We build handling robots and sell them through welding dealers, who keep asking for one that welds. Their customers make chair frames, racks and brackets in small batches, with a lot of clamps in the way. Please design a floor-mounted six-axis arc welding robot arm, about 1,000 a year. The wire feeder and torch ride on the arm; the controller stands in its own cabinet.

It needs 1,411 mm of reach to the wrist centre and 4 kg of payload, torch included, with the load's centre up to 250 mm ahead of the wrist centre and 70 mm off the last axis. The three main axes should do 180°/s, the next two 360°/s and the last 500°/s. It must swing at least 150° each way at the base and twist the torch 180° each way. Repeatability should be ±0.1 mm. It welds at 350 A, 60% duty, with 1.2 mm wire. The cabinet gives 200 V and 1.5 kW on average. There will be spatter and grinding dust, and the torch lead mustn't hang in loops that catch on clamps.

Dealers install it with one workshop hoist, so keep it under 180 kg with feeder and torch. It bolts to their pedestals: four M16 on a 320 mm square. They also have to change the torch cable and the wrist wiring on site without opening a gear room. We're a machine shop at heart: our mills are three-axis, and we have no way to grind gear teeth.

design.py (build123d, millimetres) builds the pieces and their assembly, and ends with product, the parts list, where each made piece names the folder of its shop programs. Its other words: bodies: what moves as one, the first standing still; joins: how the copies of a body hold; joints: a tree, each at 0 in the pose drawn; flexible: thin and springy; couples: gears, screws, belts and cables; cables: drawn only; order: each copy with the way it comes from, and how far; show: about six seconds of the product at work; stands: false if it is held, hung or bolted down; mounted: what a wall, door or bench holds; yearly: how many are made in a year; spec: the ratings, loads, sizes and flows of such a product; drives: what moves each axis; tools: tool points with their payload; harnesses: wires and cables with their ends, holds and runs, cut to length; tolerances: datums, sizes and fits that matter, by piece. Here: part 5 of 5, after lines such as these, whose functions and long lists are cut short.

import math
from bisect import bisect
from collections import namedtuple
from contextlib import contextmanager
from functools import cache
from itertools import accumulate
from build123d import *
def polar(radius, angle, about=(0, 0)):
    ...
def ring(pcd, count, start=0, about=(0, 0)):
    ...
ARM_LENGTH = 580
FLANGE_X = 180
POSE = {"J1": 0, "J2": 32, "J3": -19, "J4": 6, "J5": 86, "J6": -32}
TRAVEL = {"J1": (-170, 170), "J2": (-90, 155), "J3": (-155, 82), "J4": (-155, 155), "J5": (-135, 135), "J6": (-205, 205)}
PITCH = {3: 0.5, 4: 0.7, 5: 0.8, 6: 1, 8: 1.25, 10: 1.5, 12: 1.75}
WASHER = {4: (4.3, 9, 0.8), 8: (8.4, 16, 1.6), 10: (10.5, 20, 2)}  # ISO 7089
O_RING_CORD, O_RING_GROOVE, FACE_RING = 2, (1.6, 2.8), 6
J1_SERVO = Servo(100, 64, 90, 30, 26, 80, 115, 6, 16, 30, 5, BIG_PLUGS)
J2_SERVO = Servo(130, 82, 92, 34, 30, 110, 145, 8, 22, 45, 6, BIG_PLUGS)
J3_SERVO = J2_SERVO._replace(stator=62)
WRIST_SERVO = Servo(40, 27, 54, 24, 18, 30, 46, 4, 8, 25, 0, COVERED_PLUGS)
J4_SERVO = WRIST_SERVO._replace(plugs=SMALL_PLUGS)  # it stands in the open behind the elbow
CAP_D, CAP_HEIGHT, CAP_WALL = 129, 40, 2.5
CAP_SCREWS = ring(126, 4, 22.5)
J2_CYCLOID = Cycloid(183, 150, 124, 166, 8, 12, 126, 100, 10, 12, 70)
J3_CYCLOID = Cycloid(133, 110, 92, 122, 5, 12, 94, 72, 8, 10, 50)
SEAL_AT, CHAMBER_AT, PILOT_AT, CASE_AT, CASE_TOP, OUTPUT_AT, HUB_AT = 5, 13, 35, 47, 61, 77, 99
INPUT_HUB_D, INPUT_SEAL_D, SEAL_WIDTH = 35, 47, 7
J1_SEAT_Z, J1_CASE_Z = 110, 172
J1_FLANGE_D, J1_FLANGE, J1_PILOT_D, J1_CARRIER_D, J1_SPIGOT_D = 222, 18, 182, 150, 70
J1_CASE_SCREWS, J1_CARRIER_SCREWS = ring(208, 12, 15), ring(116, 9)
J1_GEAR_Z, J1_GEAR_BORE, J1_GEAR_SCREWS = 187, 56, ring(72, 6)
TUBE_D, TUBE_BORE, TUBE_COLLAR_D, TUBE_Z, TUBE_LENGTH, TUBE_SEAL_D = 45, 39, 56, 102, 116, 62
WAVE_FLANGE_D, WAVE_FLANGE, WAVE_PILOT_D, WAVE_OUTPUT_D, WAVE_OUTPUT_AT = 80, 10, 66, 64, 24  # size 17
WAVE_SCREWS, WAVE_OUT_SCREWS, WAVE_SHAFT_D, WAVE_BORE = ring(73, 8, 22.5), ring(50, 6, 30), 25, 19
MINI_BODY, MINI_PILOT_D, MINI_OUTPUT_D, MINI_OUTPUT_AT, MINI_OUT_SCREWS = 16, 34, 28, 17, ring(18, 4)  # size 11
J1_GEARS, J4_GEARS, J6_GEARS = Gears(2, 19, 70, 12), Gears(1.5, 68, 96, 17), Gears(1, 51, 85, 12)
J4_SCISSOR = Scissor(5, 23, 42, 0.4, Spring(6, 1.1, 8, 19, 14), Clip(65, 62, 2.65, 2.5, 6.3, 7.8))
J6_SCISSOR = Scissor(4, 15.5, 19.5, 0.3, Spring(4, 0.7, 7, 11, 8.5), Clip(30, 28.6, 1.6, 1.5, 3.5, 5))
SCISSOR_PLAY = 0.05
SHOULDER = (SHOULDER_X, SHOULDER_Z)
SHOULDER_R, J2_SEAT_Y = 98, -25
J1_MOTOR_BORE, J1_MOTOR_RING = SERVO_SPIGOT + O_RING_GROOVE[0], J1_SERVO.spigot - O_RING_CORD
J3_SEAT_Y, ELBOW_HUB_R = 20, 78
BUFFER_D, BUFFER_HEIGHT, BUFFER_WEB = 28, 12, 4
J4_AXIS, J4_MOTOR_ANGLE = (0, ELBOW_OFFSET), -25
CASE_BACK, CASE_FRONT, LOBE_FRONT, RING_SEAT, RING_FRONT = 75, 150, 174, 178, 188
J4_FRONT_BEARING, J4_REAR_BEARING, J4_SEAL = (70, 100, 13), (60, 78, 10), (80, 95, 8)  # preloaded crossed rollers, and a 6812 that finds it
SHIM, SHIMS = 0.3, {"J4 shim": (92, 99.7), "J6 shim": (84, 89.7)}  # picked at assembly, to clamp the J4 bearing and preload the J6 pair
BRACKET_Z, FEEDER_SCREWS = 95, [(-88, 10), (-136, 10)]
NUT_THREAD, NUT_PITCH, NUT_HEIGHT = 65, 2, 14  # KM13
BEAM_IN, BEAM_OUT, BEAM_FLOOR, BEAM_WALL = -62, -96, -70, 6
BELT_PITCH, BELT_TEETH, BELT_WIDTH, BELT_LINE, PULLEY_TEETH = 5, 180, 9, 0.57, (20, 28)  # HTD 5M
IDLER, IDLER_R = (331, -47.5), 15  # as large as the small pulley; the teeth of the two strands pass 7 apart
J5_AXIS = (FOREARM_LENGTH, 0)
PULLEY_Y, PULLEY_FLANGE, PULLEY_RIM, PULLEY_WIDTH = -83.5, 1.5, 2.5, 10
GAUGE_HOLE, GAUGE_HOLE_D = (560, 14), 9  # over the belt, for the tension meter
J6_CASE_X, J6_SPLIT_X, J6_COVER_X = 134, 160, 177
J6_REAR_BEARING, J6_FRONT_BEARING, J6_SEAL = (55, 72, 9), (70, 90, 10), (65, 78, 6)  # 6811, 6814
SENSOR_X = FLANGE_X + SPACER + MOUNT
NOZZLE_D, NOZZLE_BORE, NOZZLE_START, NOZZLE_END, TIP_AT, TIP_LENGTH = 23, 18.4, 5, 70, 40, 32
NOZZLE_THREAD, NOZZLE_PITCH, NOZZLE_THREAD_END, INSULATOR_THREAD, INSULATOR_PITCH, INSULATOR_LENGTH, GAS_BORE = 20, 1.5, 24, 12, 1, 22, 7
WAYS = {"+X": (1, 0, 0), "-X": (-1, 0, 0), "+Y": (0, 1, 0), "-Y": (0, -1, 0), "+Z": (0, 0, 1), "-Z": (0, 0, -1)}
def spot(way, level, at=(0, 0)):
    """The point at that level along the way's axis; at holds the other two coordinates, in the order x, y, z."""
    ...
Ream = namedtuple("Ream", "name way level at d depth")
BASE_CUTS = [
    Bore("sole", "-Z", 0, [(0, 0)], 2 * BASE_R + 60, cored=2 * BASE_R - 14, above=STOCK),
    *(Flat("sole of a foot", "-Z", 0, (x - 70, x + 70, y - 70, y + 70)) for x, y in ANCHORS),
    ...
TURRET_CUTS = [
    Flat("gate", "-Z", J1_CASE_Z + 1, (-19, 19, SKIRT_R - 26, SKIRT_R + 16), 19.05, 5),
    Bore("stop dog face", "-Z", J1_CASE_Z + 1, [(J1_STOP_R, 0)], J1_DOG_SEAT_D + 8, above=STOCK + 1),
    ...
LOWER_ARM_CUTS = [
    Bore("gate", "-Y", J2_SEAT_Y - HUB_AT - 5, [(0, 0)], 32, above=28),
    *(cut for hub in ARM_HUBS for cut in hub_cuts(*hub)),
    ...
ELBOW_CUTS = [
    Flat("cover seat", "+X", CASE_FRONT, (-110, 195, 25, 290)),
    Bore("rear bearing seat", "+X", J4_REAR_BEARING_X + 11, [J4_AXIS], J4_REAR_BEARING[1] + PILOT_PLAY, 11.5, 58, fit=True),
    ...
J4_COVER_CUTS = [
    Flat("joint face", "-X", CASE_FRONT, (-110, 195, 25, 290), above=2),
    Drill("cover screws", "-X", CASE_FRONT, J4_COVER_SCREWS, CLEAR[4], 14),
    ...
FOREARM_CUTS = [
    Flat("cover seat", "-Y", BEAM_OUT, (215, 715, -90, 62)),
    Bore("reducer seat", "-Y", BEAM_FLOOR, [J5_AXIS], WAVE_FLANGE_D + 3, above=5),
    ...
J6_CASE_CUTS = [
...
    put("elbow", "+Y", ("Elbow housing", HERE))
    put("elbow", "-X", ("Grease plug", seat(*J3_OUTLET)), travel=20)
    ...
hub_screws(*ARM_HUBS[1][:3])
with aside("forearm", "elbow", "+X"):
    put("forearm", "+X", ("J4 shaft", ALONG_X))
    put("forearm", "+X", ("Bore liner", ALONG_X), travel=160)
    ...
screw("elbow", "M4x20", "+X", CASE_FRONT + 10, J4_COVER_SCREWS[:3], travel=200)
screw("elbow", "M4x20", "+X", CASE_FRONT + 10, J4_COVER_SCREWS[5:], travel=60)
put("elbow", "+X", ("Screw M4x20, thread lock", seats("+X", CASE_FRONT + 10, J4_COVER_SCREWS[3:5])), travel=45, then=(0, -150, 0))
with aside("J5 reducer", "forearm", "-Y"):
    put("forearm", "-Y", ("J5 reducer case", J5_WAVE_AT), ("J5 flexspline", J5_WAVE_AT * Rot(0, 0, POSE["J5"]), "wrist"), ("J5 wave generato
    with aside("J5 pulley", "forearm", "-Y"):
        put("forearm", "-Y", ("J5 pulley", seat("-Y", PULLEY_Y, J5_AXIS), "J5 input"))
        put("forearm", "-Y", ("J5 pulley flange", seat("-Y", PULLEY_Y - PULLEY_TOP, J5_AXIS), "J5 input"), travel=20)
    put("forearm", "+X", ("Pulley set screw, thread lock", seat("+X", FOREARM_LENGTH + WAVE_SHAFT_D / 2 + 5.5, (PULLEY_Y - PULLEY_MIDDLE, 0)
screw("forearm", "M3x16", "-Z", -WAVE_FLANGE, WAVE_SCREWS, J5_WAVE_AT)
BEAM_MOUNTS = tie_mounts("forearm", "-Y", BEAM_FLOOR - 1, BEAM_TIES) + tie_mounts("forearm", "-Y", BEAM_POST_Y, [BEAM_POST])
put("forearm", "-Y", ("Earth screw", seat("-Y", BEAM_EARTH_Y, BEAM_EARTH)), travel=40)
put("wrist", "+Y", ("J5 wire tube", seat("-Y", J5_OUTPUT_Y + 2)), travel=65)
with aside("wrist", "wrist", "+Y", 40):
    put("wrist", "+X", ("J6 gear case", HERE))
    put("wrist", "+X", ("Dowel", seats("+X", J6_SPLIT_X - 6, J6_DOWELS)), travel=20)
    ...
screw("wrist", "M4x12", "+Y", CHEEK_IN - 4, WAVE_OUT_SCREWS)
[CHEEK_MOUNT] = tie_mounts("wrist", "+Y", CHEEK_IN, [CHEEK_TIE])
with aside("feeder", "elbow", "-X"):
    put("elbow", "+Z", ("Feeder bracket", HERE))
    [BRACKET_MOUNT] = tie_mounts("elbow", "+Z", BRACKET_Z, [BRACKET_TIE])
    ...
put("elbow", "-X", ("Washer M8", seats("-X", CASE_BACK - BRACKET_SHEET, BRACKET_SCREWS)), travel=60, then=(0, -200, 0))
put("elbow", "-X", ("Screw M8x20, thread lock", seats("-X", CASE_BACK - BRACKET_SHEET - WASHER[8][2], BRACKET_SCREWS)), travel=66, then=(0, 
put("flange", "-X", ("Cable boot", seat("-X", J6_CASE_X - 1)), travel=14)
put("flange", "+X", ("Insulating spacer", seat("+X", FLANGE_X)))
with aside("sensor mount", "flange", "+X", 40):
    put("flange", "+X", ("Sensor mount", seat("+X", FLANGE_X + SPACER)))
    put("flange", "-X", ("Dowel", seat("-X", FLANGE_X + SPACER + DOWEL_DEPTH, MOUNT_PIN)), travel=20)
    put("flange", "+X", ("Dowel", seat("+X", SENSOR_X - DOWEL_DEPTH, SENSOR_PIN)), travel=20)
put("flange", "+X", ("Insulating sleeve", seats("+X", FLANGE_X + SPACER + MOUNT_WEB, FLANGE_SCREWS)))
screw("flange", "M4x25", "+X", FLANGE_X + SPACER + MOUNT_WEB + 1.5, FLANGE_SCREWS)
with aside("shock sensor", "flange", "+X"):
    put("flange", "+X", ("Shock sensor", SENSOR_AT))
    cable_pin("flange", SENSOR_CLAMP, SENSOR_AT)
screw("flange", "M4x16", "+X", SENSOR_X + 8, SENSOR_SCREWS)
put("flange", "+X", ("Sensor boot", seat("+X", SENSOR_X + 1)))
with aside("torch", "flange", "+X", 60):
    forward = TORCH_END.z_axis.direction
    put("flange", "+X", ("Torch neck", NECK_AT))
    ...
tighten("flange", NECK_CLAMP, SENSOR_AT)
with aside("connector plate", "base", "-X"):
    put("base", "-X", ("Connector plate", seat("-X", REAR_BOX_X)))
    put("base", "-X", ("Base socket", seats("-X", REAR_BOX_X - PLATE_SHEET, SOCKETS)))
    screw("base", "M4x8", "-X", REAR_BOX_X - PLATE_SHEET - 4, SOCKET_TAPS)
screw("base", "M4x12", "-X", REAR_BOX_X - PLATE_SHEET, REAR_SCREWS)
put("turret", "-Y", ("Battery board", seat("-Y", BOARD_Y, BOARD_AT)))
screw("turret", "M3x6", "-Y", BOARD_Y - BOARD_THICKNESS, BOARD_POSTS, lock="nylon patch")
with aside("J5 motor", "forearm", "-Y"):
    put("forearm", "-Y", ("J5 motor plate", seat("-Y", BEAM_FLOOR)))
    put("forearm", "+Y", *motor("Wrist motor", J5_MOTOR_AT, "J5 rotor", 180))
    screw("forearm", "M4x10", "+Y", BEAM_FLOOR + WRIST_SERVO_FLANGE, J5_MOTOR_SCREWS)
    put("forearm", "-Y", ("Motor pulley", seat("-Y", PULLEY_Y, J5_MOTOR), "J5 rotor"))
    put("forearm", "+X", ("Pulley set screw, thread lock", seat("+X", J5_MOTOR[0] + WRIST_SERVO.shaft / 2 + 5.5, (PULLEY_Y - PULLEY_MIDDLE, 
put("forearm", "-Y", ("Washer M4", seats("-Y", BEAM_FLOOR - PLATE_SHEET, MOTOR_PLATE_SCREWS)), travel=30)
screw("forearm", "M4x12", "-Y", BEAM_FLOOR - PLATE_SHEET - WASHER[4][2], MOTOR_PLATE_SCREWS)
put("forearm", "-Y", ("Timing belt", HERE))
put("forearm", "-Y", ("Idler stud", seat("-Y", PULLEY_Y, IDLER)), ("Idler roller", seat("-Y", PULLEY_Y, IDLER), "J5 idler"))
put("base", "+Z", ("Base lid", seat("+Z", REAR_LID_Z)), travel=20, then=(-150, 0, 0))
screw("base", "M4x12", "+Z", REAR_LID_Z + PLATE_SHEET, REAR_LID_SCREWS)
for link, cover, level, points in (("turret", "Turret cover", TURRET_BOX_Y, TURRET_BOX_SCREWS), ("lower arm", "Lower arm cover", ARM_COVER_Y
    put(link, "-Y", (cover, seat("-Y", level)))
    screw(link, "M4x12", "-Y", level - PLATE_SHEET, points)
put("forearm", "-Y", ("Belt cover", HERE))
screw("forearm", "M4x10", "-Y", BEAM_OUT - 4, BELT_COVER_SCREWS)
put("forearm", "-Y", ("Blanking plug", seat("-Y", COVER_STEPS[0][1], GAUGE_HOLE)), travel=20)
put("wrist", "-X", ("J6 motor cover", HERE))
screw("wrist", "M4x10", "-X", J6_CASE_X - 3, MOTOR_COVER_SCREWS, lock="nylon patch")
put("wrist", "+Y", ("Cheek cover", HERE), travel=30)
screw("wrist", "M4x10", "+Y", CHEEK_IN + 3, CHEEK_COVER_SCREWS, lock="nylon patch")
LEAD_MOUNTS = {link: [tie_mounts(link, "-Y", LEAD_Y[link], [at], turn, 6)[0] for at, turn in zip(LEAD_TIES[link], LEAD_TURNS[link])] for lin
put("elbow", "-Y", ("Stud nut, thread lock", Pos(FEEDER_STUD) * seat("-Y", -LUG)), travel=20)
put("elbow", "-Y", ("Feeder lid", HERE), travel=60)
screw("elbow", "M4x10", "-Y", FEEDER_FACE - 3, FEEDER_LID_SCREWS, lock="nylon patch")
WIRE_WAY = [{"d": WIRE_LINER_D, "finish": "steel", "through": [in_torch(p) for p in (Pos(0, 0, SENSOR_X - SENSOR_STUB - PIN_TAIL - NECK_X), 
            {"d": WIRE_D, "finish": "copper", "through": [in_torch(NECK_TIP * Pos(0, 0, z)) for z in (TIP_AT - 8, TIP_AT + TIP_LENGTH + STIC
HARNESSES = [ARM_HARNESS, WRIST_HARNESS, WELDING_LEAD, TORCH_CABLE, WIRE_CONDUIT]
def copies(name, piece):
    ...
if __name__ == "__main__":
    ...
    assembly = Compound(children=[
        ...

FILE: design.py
        *copies("Clamp screw", cap_screw(4, 12)),  # Clamp screw
        *copies("J4 set screw, thread lock", set_screw(4, 8)),  # J4 set screw, thread lock
        *copies("J6 set screw, thread lock", set_screw(3, 4)),  # J6 set screw, thread lock
        *copies("Buffer screw, thread lock", button_screw(6, 16)),  # Buffer screw, thread lock
        *copies("Buffer spacer", washer(6.2, 8, BUFFER_WEB)),  # Buffer spacer
        *copies("Stud nut, thread lock", make_stud_nut()),  # Stud nut, thread lock
        *copies("Earth stud", cap_screw(5, 10)),  # Earth stud
        *copies("Earth screw", cap_screw(4, 8)),  # Earth screw
        *copies("Eyebolt hole screw", cap_screw(12, 16)),  # Eyebolt hole screw
        *copies("Blanking screw", button_screw(6, 8)),  # Blanking screw
        *copies("Blanking plug", make_blanking_plug()),  # Blanking plug
        *copies("Washer M4", washer(*WASHER[4])),  # Washer M4
        *copies("Washer M8", washer(*WASHER[8])),  # Washer M8
        *copies("Washer M10", washer(*WASHER[10])),  # Washer M10
        *copies("Screw M3x6, nylon patch", cap_screw(3, 6)),  # Screw M3x6, nylon patch
        *copies("Screw M4x10, nylon patch", cap_screw(4, 10)),  # Screw M4x10, nylon patch
        *copies("Screw M3x10, thread lock", cap_screw(3, 10)),  # Screw M3x10, thread lock
        *copies("Screw M3x16, thread lock", cap_screw(3, 16)),  # Screw M3x16, thread lock
        *copies("Screw M3x30, thread lock", cap_screw(3, 30)),  # Screw M3x30, thread lock
        *copies("Screw M4x8, thread lock", cap_screw(4, 8)),  # Screw M4x8, thread lock
        *copies("Screw M4x10, thread lock", cap_screw(4, 10)),  # Screw M4x10, thread lock
        *copies("Screw M4x12, thread lock", cap_screw(4, 12)),  # Screw M4x12, thread lock
        *copies("Screw M4x16, thread lock", cap_screw(4, 16)),  # Screw M4x16, thread lock
        *copies("Screw M4x20, thread lock", cap_screw(4, 20)),  # Screw M4x20, thread lock
        *copies("Screw M4x25, thread lock", cap_screw(4, 25)),  # Screw M4x25, thread lock
        *copies("Screw M4x30, thread lock", cap_screw(4, 30)),  # Screw M4x30, thread lock
        *copies("Screw M5x16, thread lock", cap_screw(5, 16)),  # Screw M5x16, thread lock
        *copies("Screw M5x25, thread lock", cap_screw(5, 25)),  # Screw M5x25, thread lock
        *copies("Screw M6x20, thread lock", cap_screw(6, 20)),  # Screw M6x20, thread lock
        *copies("Screw M6x25, thread lock", cap_screw(6, 25)),  # Screw M6x25, thread lock
        *copies("Screw M6x40, thread lock", cap_screw(6, 40)),  # Screw M6x40, thread lock
        *copies("Screw M8x20, thread lock", cap_screw(8, 20)),  # Screw M8x20, thread lock
        *copies("Screw M8x25, thread lock", cap_screw(8, 25)),  # Screw M8x25, thread lock
        *copies("Screw M8x30, thread lock", cap_screw(8, 30)),  # Screw M8x30, thread lock
        *copies("Screw M10x25, thread lock", cap_screw(10, 25)),  # Screw M10x25, thread lock
        *copies("Screw M10x30, thread lock", cap_screw(10, 30)),  # Screw M10x30, thread lock
    ])


# ================================================================ product
# The foundry ages the A356 castings to T6, which their process sheets leave out
IRON, CAST_ALU, BAR_ALU, SHEET_ALU = "cast iron", "aluminium A356", "aluminium 6061-T6", "aluminium 5052-H32"
ALLOY, SHEET, PLASTIC = "alloy steel 42CrMo4", "mild steel S235", "PC-ABS V0"
CREAM, CREAM_PLASTIC, BLACK = "#ddd6b8 paint", "#ddd6b8 plastic", "#16181f paint"

MADE = {
    "Base": (IRON, CREAM),
    "Turret": (IRON, CREAM),
    "Lower arm": (CAST_ALU, CREAM),
    "Elbow housing": (CAST_ALU, CREAM),
    "J4 gear cover": (CAST_ALU, CREAM),
    "Forearm": (CAST_ALU, CREAM),
    "Wrist cheek": (CAST_ALU, CREAM),
    "J6 gear case": (CAST_ALU, CREAM),
    "J6 gear cover": (CAST_ALU, CREAM),
    "Belt cover": ("aluminium A380", CREAM),
    "Cheek cover": (PLASTIC, CREAM_PLASTIC),
    "J6 motor cover": (PLASTIC, CREAM_PLASTIC),
    "Motor cap": (PLASTIC, "black plastic"),
    "Stop buffer": ("rubber NBR", "#a8602f rubber"),
    "J1 stop ring": ("rubber NBR", "#a8602f rubber"),
    "Sensor boot": ("rubber CR", "black rubber"),
    "Cable boot": ("rubber CR", "black rubber"),
    "Connector plate": (SHEET, CREAM),
    "Base lid": (SHEET_ALU, CREAM),
    "Turret cover": (SHEET_ALU, CREAM),
    "Lower arm cover": (SHEET_ALU, CREAM),
    "Elbow cover": (SHEET_ALU, CREAM),
    "J5 motor plate": (SHEET, "zinc steel"),
    "Harness mast": (SHEET, "zinc steel"),
    "Feeder bracket": (SHEET, CREAM),
    "J1 centre gear": (ALLOY, "steel"),
    "J1 pinion": (ALLOY, "steel"),
    "J4 gear": (ALLOY, "steel"),
    "J4 pinion": (ALLOY, "steel"),
    "J4 scissor gear": (ALLOY, "steel"),
    "J4 scissor spring": ("spring steel", "steel"),
    "J6 gear": (ALLOY, "steel"),
    "J6 pinion": (ALLOY, "steel"),
    "J6 scissor gear": (ALLOY, "steel"),
    "J6 scissor spring": ("spring steel", "steel"),
    "J4 shaft": (ALLOY, "steel"),
    "Tool flange": (ALLOY, "steel"),
    "J1 stop dog": (SHEET, "steel"),
    "Cable tube": ("steel C45", "steel"),
    "Motor pulley": (BAR_ALU, "aluminium"),
    "J5 pulley": (BAR_ALU, "aluminium"),
    "J5 pulley flange": (SHEET, "zinc steel"),
    "J4 seal ring": (BAR_ALU, CREAM),
    "J4 motor adapter": (BAR_ALU, "aluminium"),
    "Sensor mount": (BAR_ALU, "#15171c paint"),
    "J5 wire tube": ("acetal (POM)", "black plastic"),
    "Bore liner": ("acetal (POM)", "black plastic"),
    "Insulating spacer": ("phenolic laminate", "black plastic"),
    "Torch neck": ("copper", "nickel"),
    "Neck shank": ("brass C360", "brass"),
    "Gas diffuser": ("brass C360", "brass"),
    "Torch cable pin": ("brass C360", "brass"),
    "Gas nozzle": ("copper", "copper"),
    "Battery board": ("FR4", "green"),
}
MADE_THREADS = {
    "Gas diffuser": {"threads": [{"male": True, "d": NECK_THREAD, "pitch": PITCH[NECK_THREAD], "from": [0, 0, 0], "to": [0, 0, -DIFFUSER_STUB]}, *female(6, [(0, 0)], TIP_AT, TIP_AT - TIP_THREAD.depth),
                                 {"male": True, "d": INSULATOR_THREAD, "pitch": INSULATOR_PITCH, "from": [0, 0, COLLAR], "to": [0, 0, INSULATOR_THREAD_END]}]},
    "Gas nozzle": {"threads": [{"male": False, "d": NOZZLE_THREAD, "pitch": NOZZLE_PITCH, "from": [0, 0, NOZZLE_START], "to": [0, 0, NOZZLE_THREAD_END]}]},
    "Torch neck": {"threads": [{"male": False, "d": NECK_THREAD, "pitch": PITCH[NECK_THREAD], "from": list(NECK_TIP.position), "to": list((NECK_TIP * Pos(0, 0, -NECK_THREAD_DEPTH)).position)}]},
}
J1_RATIO, MAIN_RATIO, WAVE_RATIO, MINI_RATIO = 32.54, 121, 50, 30


def bought(name, grams, finish="steel", material="steel", threads=()):
    return {"bought": name, "grams": grams, "finish": finish, "material": material, **({"threads": threads} if threads else {})}


def servo_pieces(name, servo, rating, brake, grams):
    unit = f"AC servo motor 200 V {rating}, flange {servo.square}, with 24 V brake {brake} N m and 17-bit absolute encoder"
    back = -servo.stator - servo.brake
    cap_threads = female(4, [(x, -y) for x, y in CAP_SCREWS], back, back + 9) if servo.square > CAP_D else ()
    shaft_thread = female(6, [(0, 0)], servo.reach, servo.reach - 15) if servo.key else ()
    return {f"{name} stator": bought(unit, grams[0], BLACK), f"{name} rotor": bought(unit, grams[1], threads=shaft_thread),
            f"{name} brake": bought(unit, grams[2], BLACK, threads=cap_threads), f"{name} encoder": bought(unit, grams[3], "black plastic", "PBT-GF30")}


def cycloid_pieces(joint, gear, rating, grams):
    unit = f"cycloidal reducer {rating}, ratio {MAIN_RATIO}, with angular-contact main bearings"
    return {f"{joint} reducer case": bought(unit, grams[0]), f"{joint} input gear": bought(unit, 270),
            f"{joint} reducer output": bought(unit, grams[1], threads=female(gear.out_screw, ring(gear.out_pcd, gear.out_count), OUTPUT_AT, OUTPUT_AT - 20))}


def wave_pieces(joint, unit, grams, threads, hub_thread=()):
    return {f"{joint} reducer case": bought(unit, grams[0]), f"{joint} flexspline": bought(unit, grams[1], threads=threads), f"{joint} wave generator": bought(unit, grams[2], threads=hub_thread)}


def fits(cuts, position):
    """The bored seats and reamed holes of a casting."""
    return [{"at": list(spot(cut.way, cut.level, p) - Vector(WAYS[cut.way]) * cut.depth / 2), "d": cut.d, "size": "H7", "position": position}
            for cut in cuts if isinstance(cut, Ream) or getattr(cut, "fit", False) for p in cut.at]


def hinge(name, on, moves, at, way):
    return {"name": name, "type": "hinge", "on": on, "moves": moves, "at": point(on, at), "axis": direction(on, way),
            **({"range": [end - POSE[name] for end in TRAVEL[name]]} if name in TRAVEL else {})}


def couple(follows, drive, ratio, follower, driver, **more):
    return {"follows": follows, "drive": drive, "ratio": ratio, "between": [follower + "-1", driver + "-1"], **more}


SMALL_RATING = "100 W 0.32 N m at 3000 rpm, top speed 6000 rpm"
J1_UNIT = f"hollow cycloidal reducer RV-50C, 490 N m, ratio {J1_RATIO}, with angular-contact main bearings"
WAVE_UNIT = f"strain wave reducer size 17, ratio {WAVE_RATIO}, with crossed-roller bearing"
WAVE_THREADS = female(4, WAVE_OUT_SCREWS, WAVE_OUTPUT_AT, WAVE_OUTPUT_AT - 8)
FEEDER_UNIT = "four-roll wire feeder 24 V 75 W with encoder and gas valve, in an insulating frame with lid"
BEARINGS = {"J4 front": ("preloaded crossed-roller bearing RB7013 UU CC0", J4_FRONT_BEARING, 350), "J4 rear": ("sealed ball bearing 6812 C3", J4_REAR_BEARING, 105),
            "J6 front": ("sealed ball bearing 6814 C3", J6_FRONT_BEARING, 135), "J6 rear": ("sealed ball bearing 6811 C3", J6_REAR_BEARING, 85)}
IDLER_UNIT = f"flanged track roller bearing {2 * IDLER_R} x 11 with M6 stud"
SEALS = {"Tube seal": (TUBE_D, TUBE_SEAL_D, SEAL_WIDTH), "Input seal": (INPUT_HUB_D, INPUT_SEAL_D, SEAL_WIDTH), "J4 seal": J4_SEAL, "J6 seal": J6_SEAL}

product = {
    "name": "Six-axis arc welding robot arm",
    "yearly": 1000,
    "pieces": {
        **{name: {"folder": name.lower().replace(" ", "_"), "material": material, "finish": finish, **MADE_THREADS.get(name, {})} for name, (material, finish) in MADE.items()},
        **servo_pieces("J1 motor", J1_SERVO, "750 W 2.4 N m at 3000 rpm, top speed 5000 rpm, shaft with oil seal", 3.9, (2300, 1000, 650, 150)),
        **servo_pieces("J2 motor", J2_SERVO, "1000 W 4.8 N m at 2000 rpm, high-speed winding 7.7 A, top speed 5000 rpm", 9, (4000, 1900, 1400, 200)),
        **servo_pieces("J3 motor", J3_SERVO, "500 W 2.4 N m at 2000 rpm, high-speed winding 3.9 A, top speed 5000 rpm", 3.5, (3000, 1400, 1200, 200)),
        **servo_pieces("J4 motor", J4_SERVO, SMALL_RATING, 0.32, (330, 130, 240, 40)),
        **servo_pieces("Wrist motor", WRIST_SERVO, SMALL_RATING, 0.32, (330, 130, 200, 40)),
        "J1 reducer case": bought(J1_UNIT, 5800),
        "J1 reducer carrier": bought(J1_UNIT, 8200, threads=female(10, J1_CARRIER_SCREWS, J1_SEAT_Z, J1_SEAT_Z + 18)),
        "J1 reducer input": bought(J1_UNIT, 600, threads=female(4, J1_GEAR_SCREWS, J1_GEAR_Z, J1_GEAR_Z - 7)),
        **cycloid_pieces("J2", J2_CYCLOID, "RV-60N, 600 N m", (3000, 5600)),
        **cycloid_pieces("J3", J3_CYCLOID, "RV-25N, 245 N m", (1250, 2550)),
        **wave_pieces("J4", WAVE_UNIT, (330, 250, 100), WAVE_THREADS, female(4, [(0, J4_SET_SCREW_AT)], WAVE_SHAFT_D / 2, WRIST_SERVO.shaft / 2, "X")),
        **wave_pieces("J5", "hollow " + WAVE_UNIT, (360, 300, 140), WAVE_THREADS),
        **wave_pieces("J6", f"strain wave reducer size 11, ratio {MINI_RATIO}, with output bearing", (80, 50, 30), female(3, MINI_OUT_SCREWS, MINI_OUTPUT_AT, MINI_OUTPUT_AT - 6),
                      female(3, [(0, J6_SET_SCREW_AT)], 8, WRIST_SERVO.shaft / 2, "X")),
        **{f"{name} bearing {side}": bought("{} {}x{}x{}".format(code, *size), grams / 2) for name, (code, size, grams) in BEARINGS.items() for side in ("outer", "inner")},
        **{name: bought("radial shaft seal {}x{}x{} NBR".format(*size), size[1] // 3, "black rubber", "rubber NBR") for name, size in SEALS.items()},
        **{f"{joint} O-ring": bought(f"O-ring NBR {pilot - 4} x {O_RING_CORD}", 2, "black rubber", "rubber NBR") for joint, pilot in (("J1", J1_PILOT_D), ("J2", J2_CYCLOID.pilot), ("J3", J3_CYCLOID.pilot))},
        **{f"{joint} face O-ring": bought(f"O-ring NBR {spigot + FACE_RING - O_RING_CORD} x {O_RING_CORD}", 1, "black rubber", "rubber NBR")
           for joint, spigot in (("J1", J1_SPIGOT_D), ("J2", J2_CYCLOID.spigot), ("J3", J3_CYCLOID.spigot))},
        **{name: bought(f"shim ring {bore} x {outside} x {SHIM}", 2) for name, (bore, outside) in SHIMS.items()},
        "Pin O-ring": bought("O-ring FKM 13 x 1.5", 0.1, "black rubber", "rubber FKM"),
        "Seal washer": bought("bonded sealing washer M6", 0.5),
        "Buffer spacer": bought("spacer sleeve 6.2 x 8 x 4", 0.6, "zinc steel"),
        "Neck O-ring": bought("O-ring FKM 17 x 1.5", 0.2, "black rubber", "rubber FKM"),
        "J1 motor O-ring": bought(f"O-ring NBR {J1_MOTOR_RING - O_RING_CORD} x {O_RING_CORD}", 1, "black rubber", "rubber NBR"),
        "Tube O-ring": bought("O-ring NBR 46 x 2", 0.6, "black rubber", "rubber NBR"),
        "Blanking plug": bought(f"blind grommet for a hole of {GAUGE_HOLE_D}", 0.7, "black rubber", "rubber NBR"),
        "Crimp sleeve": bought(f"insulated copper crimp sleeve {CRIMP_BORE} x {CRIMP_LENGTH}", 25, "black plastic", "copper"),
        "Nozzle insulator": bought("nozzle insulator for 350 A torches, glass-mica for 500 C between brass threads", 14, "grey plastic", "glass-mica",
                                   [{"male": True, "d": NOZZLE_THREAD, "pitch": NOZZLE_PITCH, "from": [0, 0, NOZZLE_START], "to": [0, 0, INSULATOR_LENGTH]},
                                    {"male": False, "d": INSULATOR_THREAD, "pitch": INSULATOR_PITCH, "from": [0, 0, COLLAR + 2.5], "to": [0, 0, INSULATOR_LENGTH]}]),
        **{f"{joint} circlip": {**bought(f"circlip DIN 471 {clip.shaft}x{clip.thick}", grams, "blackened steel", "spring steel"), "flexible": True}
           for joint, clip, grams in (("J4", J4_SCISSOR.clip, 20), ("J6", J6_SCISSOR.clip, 3.3))},
        "Neck sleeve": bought("heat-shrink silicone sleeve 16 x 1", 7, "dark grey rubber", "silicone"),
        "J4 key": bought("parallel key DIN 6885 A 6x6x20", 5),
        "J6 key": bought("parallel key DIN 6885 A 4x4x10", 1),
        "Neck key": bought("parallel key DIN 6885 A 4x4x10", 1),
        "Lock nut": bought("self-locking shaft nut KM13 M65x2", 220, threads=[{"male": False, "d": NUT_THREAD, "pitch": NUT_PITCH, "from": [0, 0, 0], "to": [0, 0, NUT_HEIGHT]}]),
        "Timing belt": bought(f"toothed belt HTD {BELT_TEETH * BELT_PITCH}-5M-{BELT_WIDTH}", 33, "black rubber", "rubber CR"),
        "Idler stud": bought(IDLER_UNIT, 14, threads=[{"male": True, "d": 6, "pitch": 1, "from": [0, 0, 0], "to": [0, 0, -11]}]),
        "Idler roller": bought(IDLER_UNIT, 48),
        "Wire feeder": bought(FEEDER_UNIT, 3500, "#2b3140 plastic", "PA66-GF30",
                              [*female(10, FEEDER_SCREWS, BRACKET_Z, BRACKET_Z + 19), *female(4, [BLOCK_SCREW], BLOCK_Y[1], BLOCK_Y[1] + 11, "Y"),
                               *female(4, ROLLER_SCREWS + FEEDER_LID_SCREWS, FEEDER_FACE, FEEDER_FACE + 10, "Y")]),
        "Feed rollers": bought(FEEDER_UNIT, 400),
        "Feeder power block": bought(FEEDER_UNIT, 270, "brass", "brass", [clamp_thread(FEEDER_CLAMP),
                                     {"male": True, "d": 10, "pitch": PITCH[10], "from": list(FEEDER_STUD), "to": list(Vector(FEEDER_STUD) - Vector(0, 16, 0))}]),
        "Feeder lid": bought(FEEDER_UNIT, 85, "#2b3140 plastic", "PA66-GF30"),
        "Shock sensor": bought("torch shock sensor with springs and 24 V switch", 650, "dark grey paint", "aluminium", [clamp_thread(NECK_CLAMP), clamp_thread(SENSOR_CLAMP)]),
        "Insulating sleeve": bought("insulating shoulder washer M4", 0.3, "black plastic", "PPS-GF40"),
        "Contact tip": bought("contact tip M6 for 1.2 wire", 13, "copper", "copper", [{"male": True, "d": 6, "pitch": 1, "from": [0, 0, 0], "to": [0, 0, -8]}]),
        "Base socket": bought("heavy-duty bulkhead socket 10B, 42 contacts", 210, "grey paint", "aluminium"),
        "Tie mount": bought("screw-on cable tie mount M4", 1.5, "black plastic", "PA6"),
        "Grease plug": bought("screw plug M10 with sealing collar", 7, "blackened steel", threads=[{"male": True, "d": 10, "pitch": 1.5, "from": [0, 0, 0], "to": [0, 0, -8]}]),
        "Earth stud": {"bought": "ISO4762 M5x10", "finish": "zinc steel"},
        "Earth screw": {"bought": "ISO4762 M4x8", "finish": "zinc steel"},
        "Eyebolt hole screw": {"bought": "ISO4762 M12x16", "finish": "blackened steel"},
        "Blanking screw": {"bought": "ISO7380 M6x8", "finish": "blackened steel"},
        "Dowel": {"bought": "ISO2338 4x12"},
        **{f"Tie screw M4x{length}, nylon patch": {"bought": f"ISO7380 M4x{length}"} for length in (6, 8)},
        **{f"Washer M{d}": {"bought": f"ISO7089 M{d}"} for d in WASHER},
        "Buffer screw, thread lock": {"bought": "ISO7380 M6x16"},
        "Stud nut, thread lock": {"bought": "ISO4032 M10", "finish": "zinc steel"},
        "J4 set screw, thread lock": {"bought": "ISO4026 M4x8"},
        "J6 set screw, thread lock": {"bought": "ISO4026 M3x4"},
        "Pinion set screw, thread lock": {"bought": "ISO4026 M4x5"},
        "Pulley set screw, thread lock": {"bought": "ISO4026 M3x6"},
        "Clamp screw": {"bought": "ISO4762 M4x12", "finish": "blackened steel"},
        **{name: {"bought": "ISO4762 " + name.split()[1].rstrip(","), "finish": "blackened steel"} for name in PLACES if name.startswith("Screw ")},
    },
    "bodies": BODIES,
    "joins": [[a, b, "press"] for a, b in (
        ("Cable tube-1", "Base-1"), ("Tube seal-1", "Turret-1"), ("Input seal-1", "Turret-1"), ("Input seal-2", "Elbow housing-1"), ("J4 seal-1", "J4 seal ring-1"), ("J6 seal-1", "J6 gear cover-1"),
        ("J4 rear bearing inner-1", "J4 shaft-1"), ("J1 stop dog-1", "Turret-1"),
        ("J6 rear bearing outer-1", "J6 gear case-1"), ("J6 rear bearing inner-1", "Tool flange-1"), ("J6 front bearing inner-1", "Tool flange-1"),
        ("Dowel-1", "J4 gear cover-1"), ("Dowel-2", "J4 gear cover-1"), ("Dowel-3", "J6 gear case-1"), ("Dowel-4", "J6 gear case-1"), ("Dowel-5", "Tool flange-1"),
        ("Dowel-6", "Sensor mount-1"), ("Dowel-7", "Sensor mount-1"), ("Blanking plug-1", "Belt cover-1"),
        ("J6 gear-1", "Tool flange-1"), ("Neck sleeve-1", "Torch neck-1"),  # shrunk on
        ("Cable boot-1", "Tool flange-1"), ("Sensor boot-1", "Shock sensor-1"), ("J1 stop ring-1", "J1 stop dog-1"))  # stretched on
    ] + [["J4 rear bearing outer-1", "Elbow housing-1", "glue"], ["Neck shank-1", "Torch neck-1", "solder"], ["Crimp sleeve-1", "Torch cable pin-1", "crimp"], ["Crimp sleeve-2", "Torch cable pin-2", "crimp"],
         ["Neck shank-1", "Shock sensor-1", "clamp"], ["Torch cable pin-1", "Feeder power block-1", "clamp"], ["Torch cable pin-2", "Shock sensor-1", "clamp"], ["J5 pulley-1", "J5 pulley flange-1", "stake"]],
    "joints": [
        hinge("J1", "base", "turret", (0, 0, J1_CASE_Z), "+Z"),
        hinge("J2", "turret", "lower arm", spot("Y", J2_SEAT_Y - CASE_TOP, SHOULDER), "+Y"),
        hinge("J3", "lower arm", "elbow", (0, J3_SEAT_Y - CASE_TOP, ARM_LENGTH), "+Y"),
        hinge("J4", "elbow", "forearm", spot("X", RING_SEAT, J4_AXIS), "+X"),
        hinge("J5", "forearm", "wrist", spot("Y", BEAM_IN, J5_AXIS), "+Y"),
        hinge("J6", "wrist", "flange", (J6_SPLIT_X, 0, 0), "+X"),
        hinge("J1 centre gear", "turret", "J1 centre gear", (0, 0, J1_GEAR_Z), "+Z"),
        hinge("J1 rotor", "turret", "J1 rotor", J1_MOTOR_AT.position, "+Z"),
        hinge("J2 rotor", "turret", "J2 rotor", spot("Y", J2_SEAT_Y, SHOULDER), "+Y"),
        hinge("J3 rotor", "elbow", "J3 rotor", (0, J3_SEAT_Y, 0), "-Y"),
        hinge("J4 pinion", "elbow", "J4 pinion", J4_WAVE_AT.position, "+X"),
        hinge("J4 rotor", "elbow", "J4 rotor", J4_MOTOR_AT.position, "+X"),
        hinge("J5 input", "forearm", "J5 input", J5_WAVE_AT.position, "+Y"),
        hinge("J5 rotor", "forearm", "J5 rotor", J5_MOTOR_AT.position, "+Y"),
        hinge("J5 idler", "forearm", "J5 idler", spot("Y", PULLEY_Y, IDLER), "+Y"),
        hinge("J6 pinion", "wrist", "J6 pinion", J6_WAVE_AT.position, "+X"),
        hinge("J6 rotor", "wrist", "J6 rotor", J6_MOTOR_AT.position, "+X"),
    ],
    "couples": [
        couple("J1 centre gear", "J1", -J1_RATIO, "J1 reducer input", "J1 reducer carrier", unit=True),
        couple("J1 rotor", "J1 centre gear", -J1_GEARS.wheel / J1_GEARS.pinion, "J1 pinion", "J1 centre gear"),
        couple("J2 rotor", "J2", MAIN_RATIO, "J2 input gear", "J2 reducer output", unit=True),
        couple("J3 rotor", "J3", MAIN_RATIO, "J3 input gear", "J3 reducer output", unit=True),
        couple("J4 pinion", "J4", -J4_GEARS.wheel / J4_GEARS.pinion, "J4 pinion", "J4 gear"),
        couple("J4 rotor", "J4 pinion", -WAVE_RATIO, "J4 wave generator", "J4 flexspline", unit=True),
        couple("J5 input", "J5", -WAVE_RATIO, "J5 wave generator", "J5 flexspline", unit=True),
        {"follows": "J5 rotor", "drive": "J5 input", "between": ["Motor pulley-1", "J5 pulley-1"], "belt": "Timing belt-1"},
        couple("J6 pinion", "J6", -J6_GEARS.wheel / J6_GEARS.pinion, "J6 pinion", "J6 gear"),
        couple("J6 rotor", "J6 pinion", -MINI_RATIO, "J6 wave generator", "J6 flexspline", unit=True),
    ],
    # At full speed the motors turn at 4200 (J1 to J3) to 5000 rpm; J2 and J3 give their rated torque up to 100 degrees a second, and their rated power above it
    "drives": [{"joint": joint, "by": [f"{name} motor stator-{copy}", f"{name} motor rotor-{copy}"], "rated": rated, "peak": peak, "speed": speed, "brake": True} for joint, name, copy, rated, peak, speed in (
        ("J1", "J1", 1, 230, 690, 210), ("J2", "J2", 1, 490, 1300, 210), ("J3", "J3", 1, 240, 600, 210),
        ("J4", "J4", 1, 17, 45, 420), ("J5", "Wrist", 2, 16.5, 34, 420), ("J6", "Wrist", 1, 3.6, 7.5, 600))],
    "tools": [{"on": "Tool flange-1", "at": point("flange", (FLANGE_X, 0, 0)), "payload_kg": 4}],
    # The controller's cabinet holds supplies, fuses, drivers and the two-channel stop circuit, which drops the motor contactor and the brake supply.
    # Rail          source                        load                                         way
    # 200 V, 3 ph   six servo amplifiers          J1 4.4, J2 7.7, J3 3.9, J4 to J6 0.9 A; 3 x at peak   power socket, six pins an axis, with PE
    # 24 V          six brake outputs             0.6 A each                                   power socket, pins 5 and 6 of each axis
    # 24 V          feeder driver, valve output   feed motor 3.2 A, gas valve 0.3 A            power socket 37 to 40, feeder plug
    # 5 V           encoder inputs, RS-485        0.1 A an axis, feeder 0.05 A                 signal socket, five pins an axis, with the pair's screen
    # 24 V          safety input                  shock sensor, 20 mA                          signal socket 33 and 34, feeder plug, two M5 plugs on the torch cable
    # 3.6 V         cell on the battery board     60 microamps an encoder                      JST PH on the board
    # 14 to 36 V    welding source                arc, 350 A at 60% duty                       welding lead, torch cable, neck, contact tip
    # PE            cabinet's earth bar           base, lower arm, forearm; the rest by their motors   power socket 41 and 42, earth stud and screws
    "harnesses": HARNESSES,
    "cables": WIRE_WAY,
    "order": ORDER,
    "show": [
        {"move": {"J1": -6, "J2": 6, "J3": -2, "J4": -18, "J5": -8, "J6": -120}, "seconds": 1},
        {"move": {"J1": 6, "J2": 6, "J3": -2, "J4": 18, "J5": -8, "J6": 100}, "seconds": 2, "steady": True},
        {"move": {"J1": 35, "J2": -35, "J3": 15, "J4": 0, "J5": -35, "J6": 0}, "seconds": 1},
        {"move": {"J1": 75, "J2": -5, "J3": 25, "J4": -45, "J5": -25, "J6": -60}, "seconds": 1},
        {"move": {"J1": 0, "J2": 0, "J3": 0, "J4": 0, "J5": 0, "J6": 0}, "seconds": 1.5},
    ],
    "stands": False,
    "mounted": ["Base-1"],

    "tolerances": {
        **{name: {"features": fits(cuts, 0.06)} for name, cuts in (("Base", BASE_CUTS), ("Turret", TURRET_CUTS), ("Lower arm", LOWER_ARM_CUTS), ("Elbow housing", ELBOW_CUTS))},
        "Forearm": {"features": fits(FOREARM_CUTS, 0.08)},
        **{name: {"features": fits(cuts, 0.04)} for name, cuts in (("J4 gear cover", J4_COVER_CUTS), ("J6 gear case", J6_CASE_CUTS), ("J6 gear cover", J6_COVER_CUTS))},
        **{name: {"features": [{"at": [-r, 0, (z0 + z1) / 2], "size": "js6"} for r, z0, z1 in journals(profile, radii) if z1 - z0 > 3]}
           for name, profile, radii in (("J4 shaft", J4_SHAFT, J4_SHAFT_GROUND), ("Tool flange", TOOL_FLANGE, TOOL_FLANGE_GROUND), ("Cable tube", CABLE_TUBE, CABLE_TUBE_GROUND),
                                        ("J1 stop dog", STOP_DOG, (DOG_SEAT_R,)), ("Neck shank", NECK_SHANK, (SHANK_R,)))},
        "J4 gear": {"features": [{"at": [-J4_FRONT_BEARING[0] / 2, 0, 15], "size": "H7"}]},
        "J6 gear": {"features": [{"at": [-J6_WHEEL_R, 0, 6], "size": "H7"}]},
        **{f"{joint} {piece}": {"features": [{"at": [*polar((scissor.clip.shaft - less) / 2, 45), gears.width - 1], "size": size}]}
           for joint, gears, scissor in (("J4", J4_GEARS, J4_SCISSOR), ("J6", J6_GEARS, J6_SCISSOR)) for piece, less, size in (("pinion", SCISSOR_PLAY, "js7"), ("scissor gear", 0, "H7"))},
    },
    "spec": {"grams": 154000 + 8000, "volts": 200, "watts": 1500,  # the arm, and an estimate for feeder and torch
             "flows": [{"of": "shielding gas", "bar": 0.1, "in": point("flange", (SENSOR_X, 0, 0)), "out": point("flange", (TORCH_END * Pos(5.5, 0, NOZZLE_END - 2)).position), "bore": 1.5}]},
}
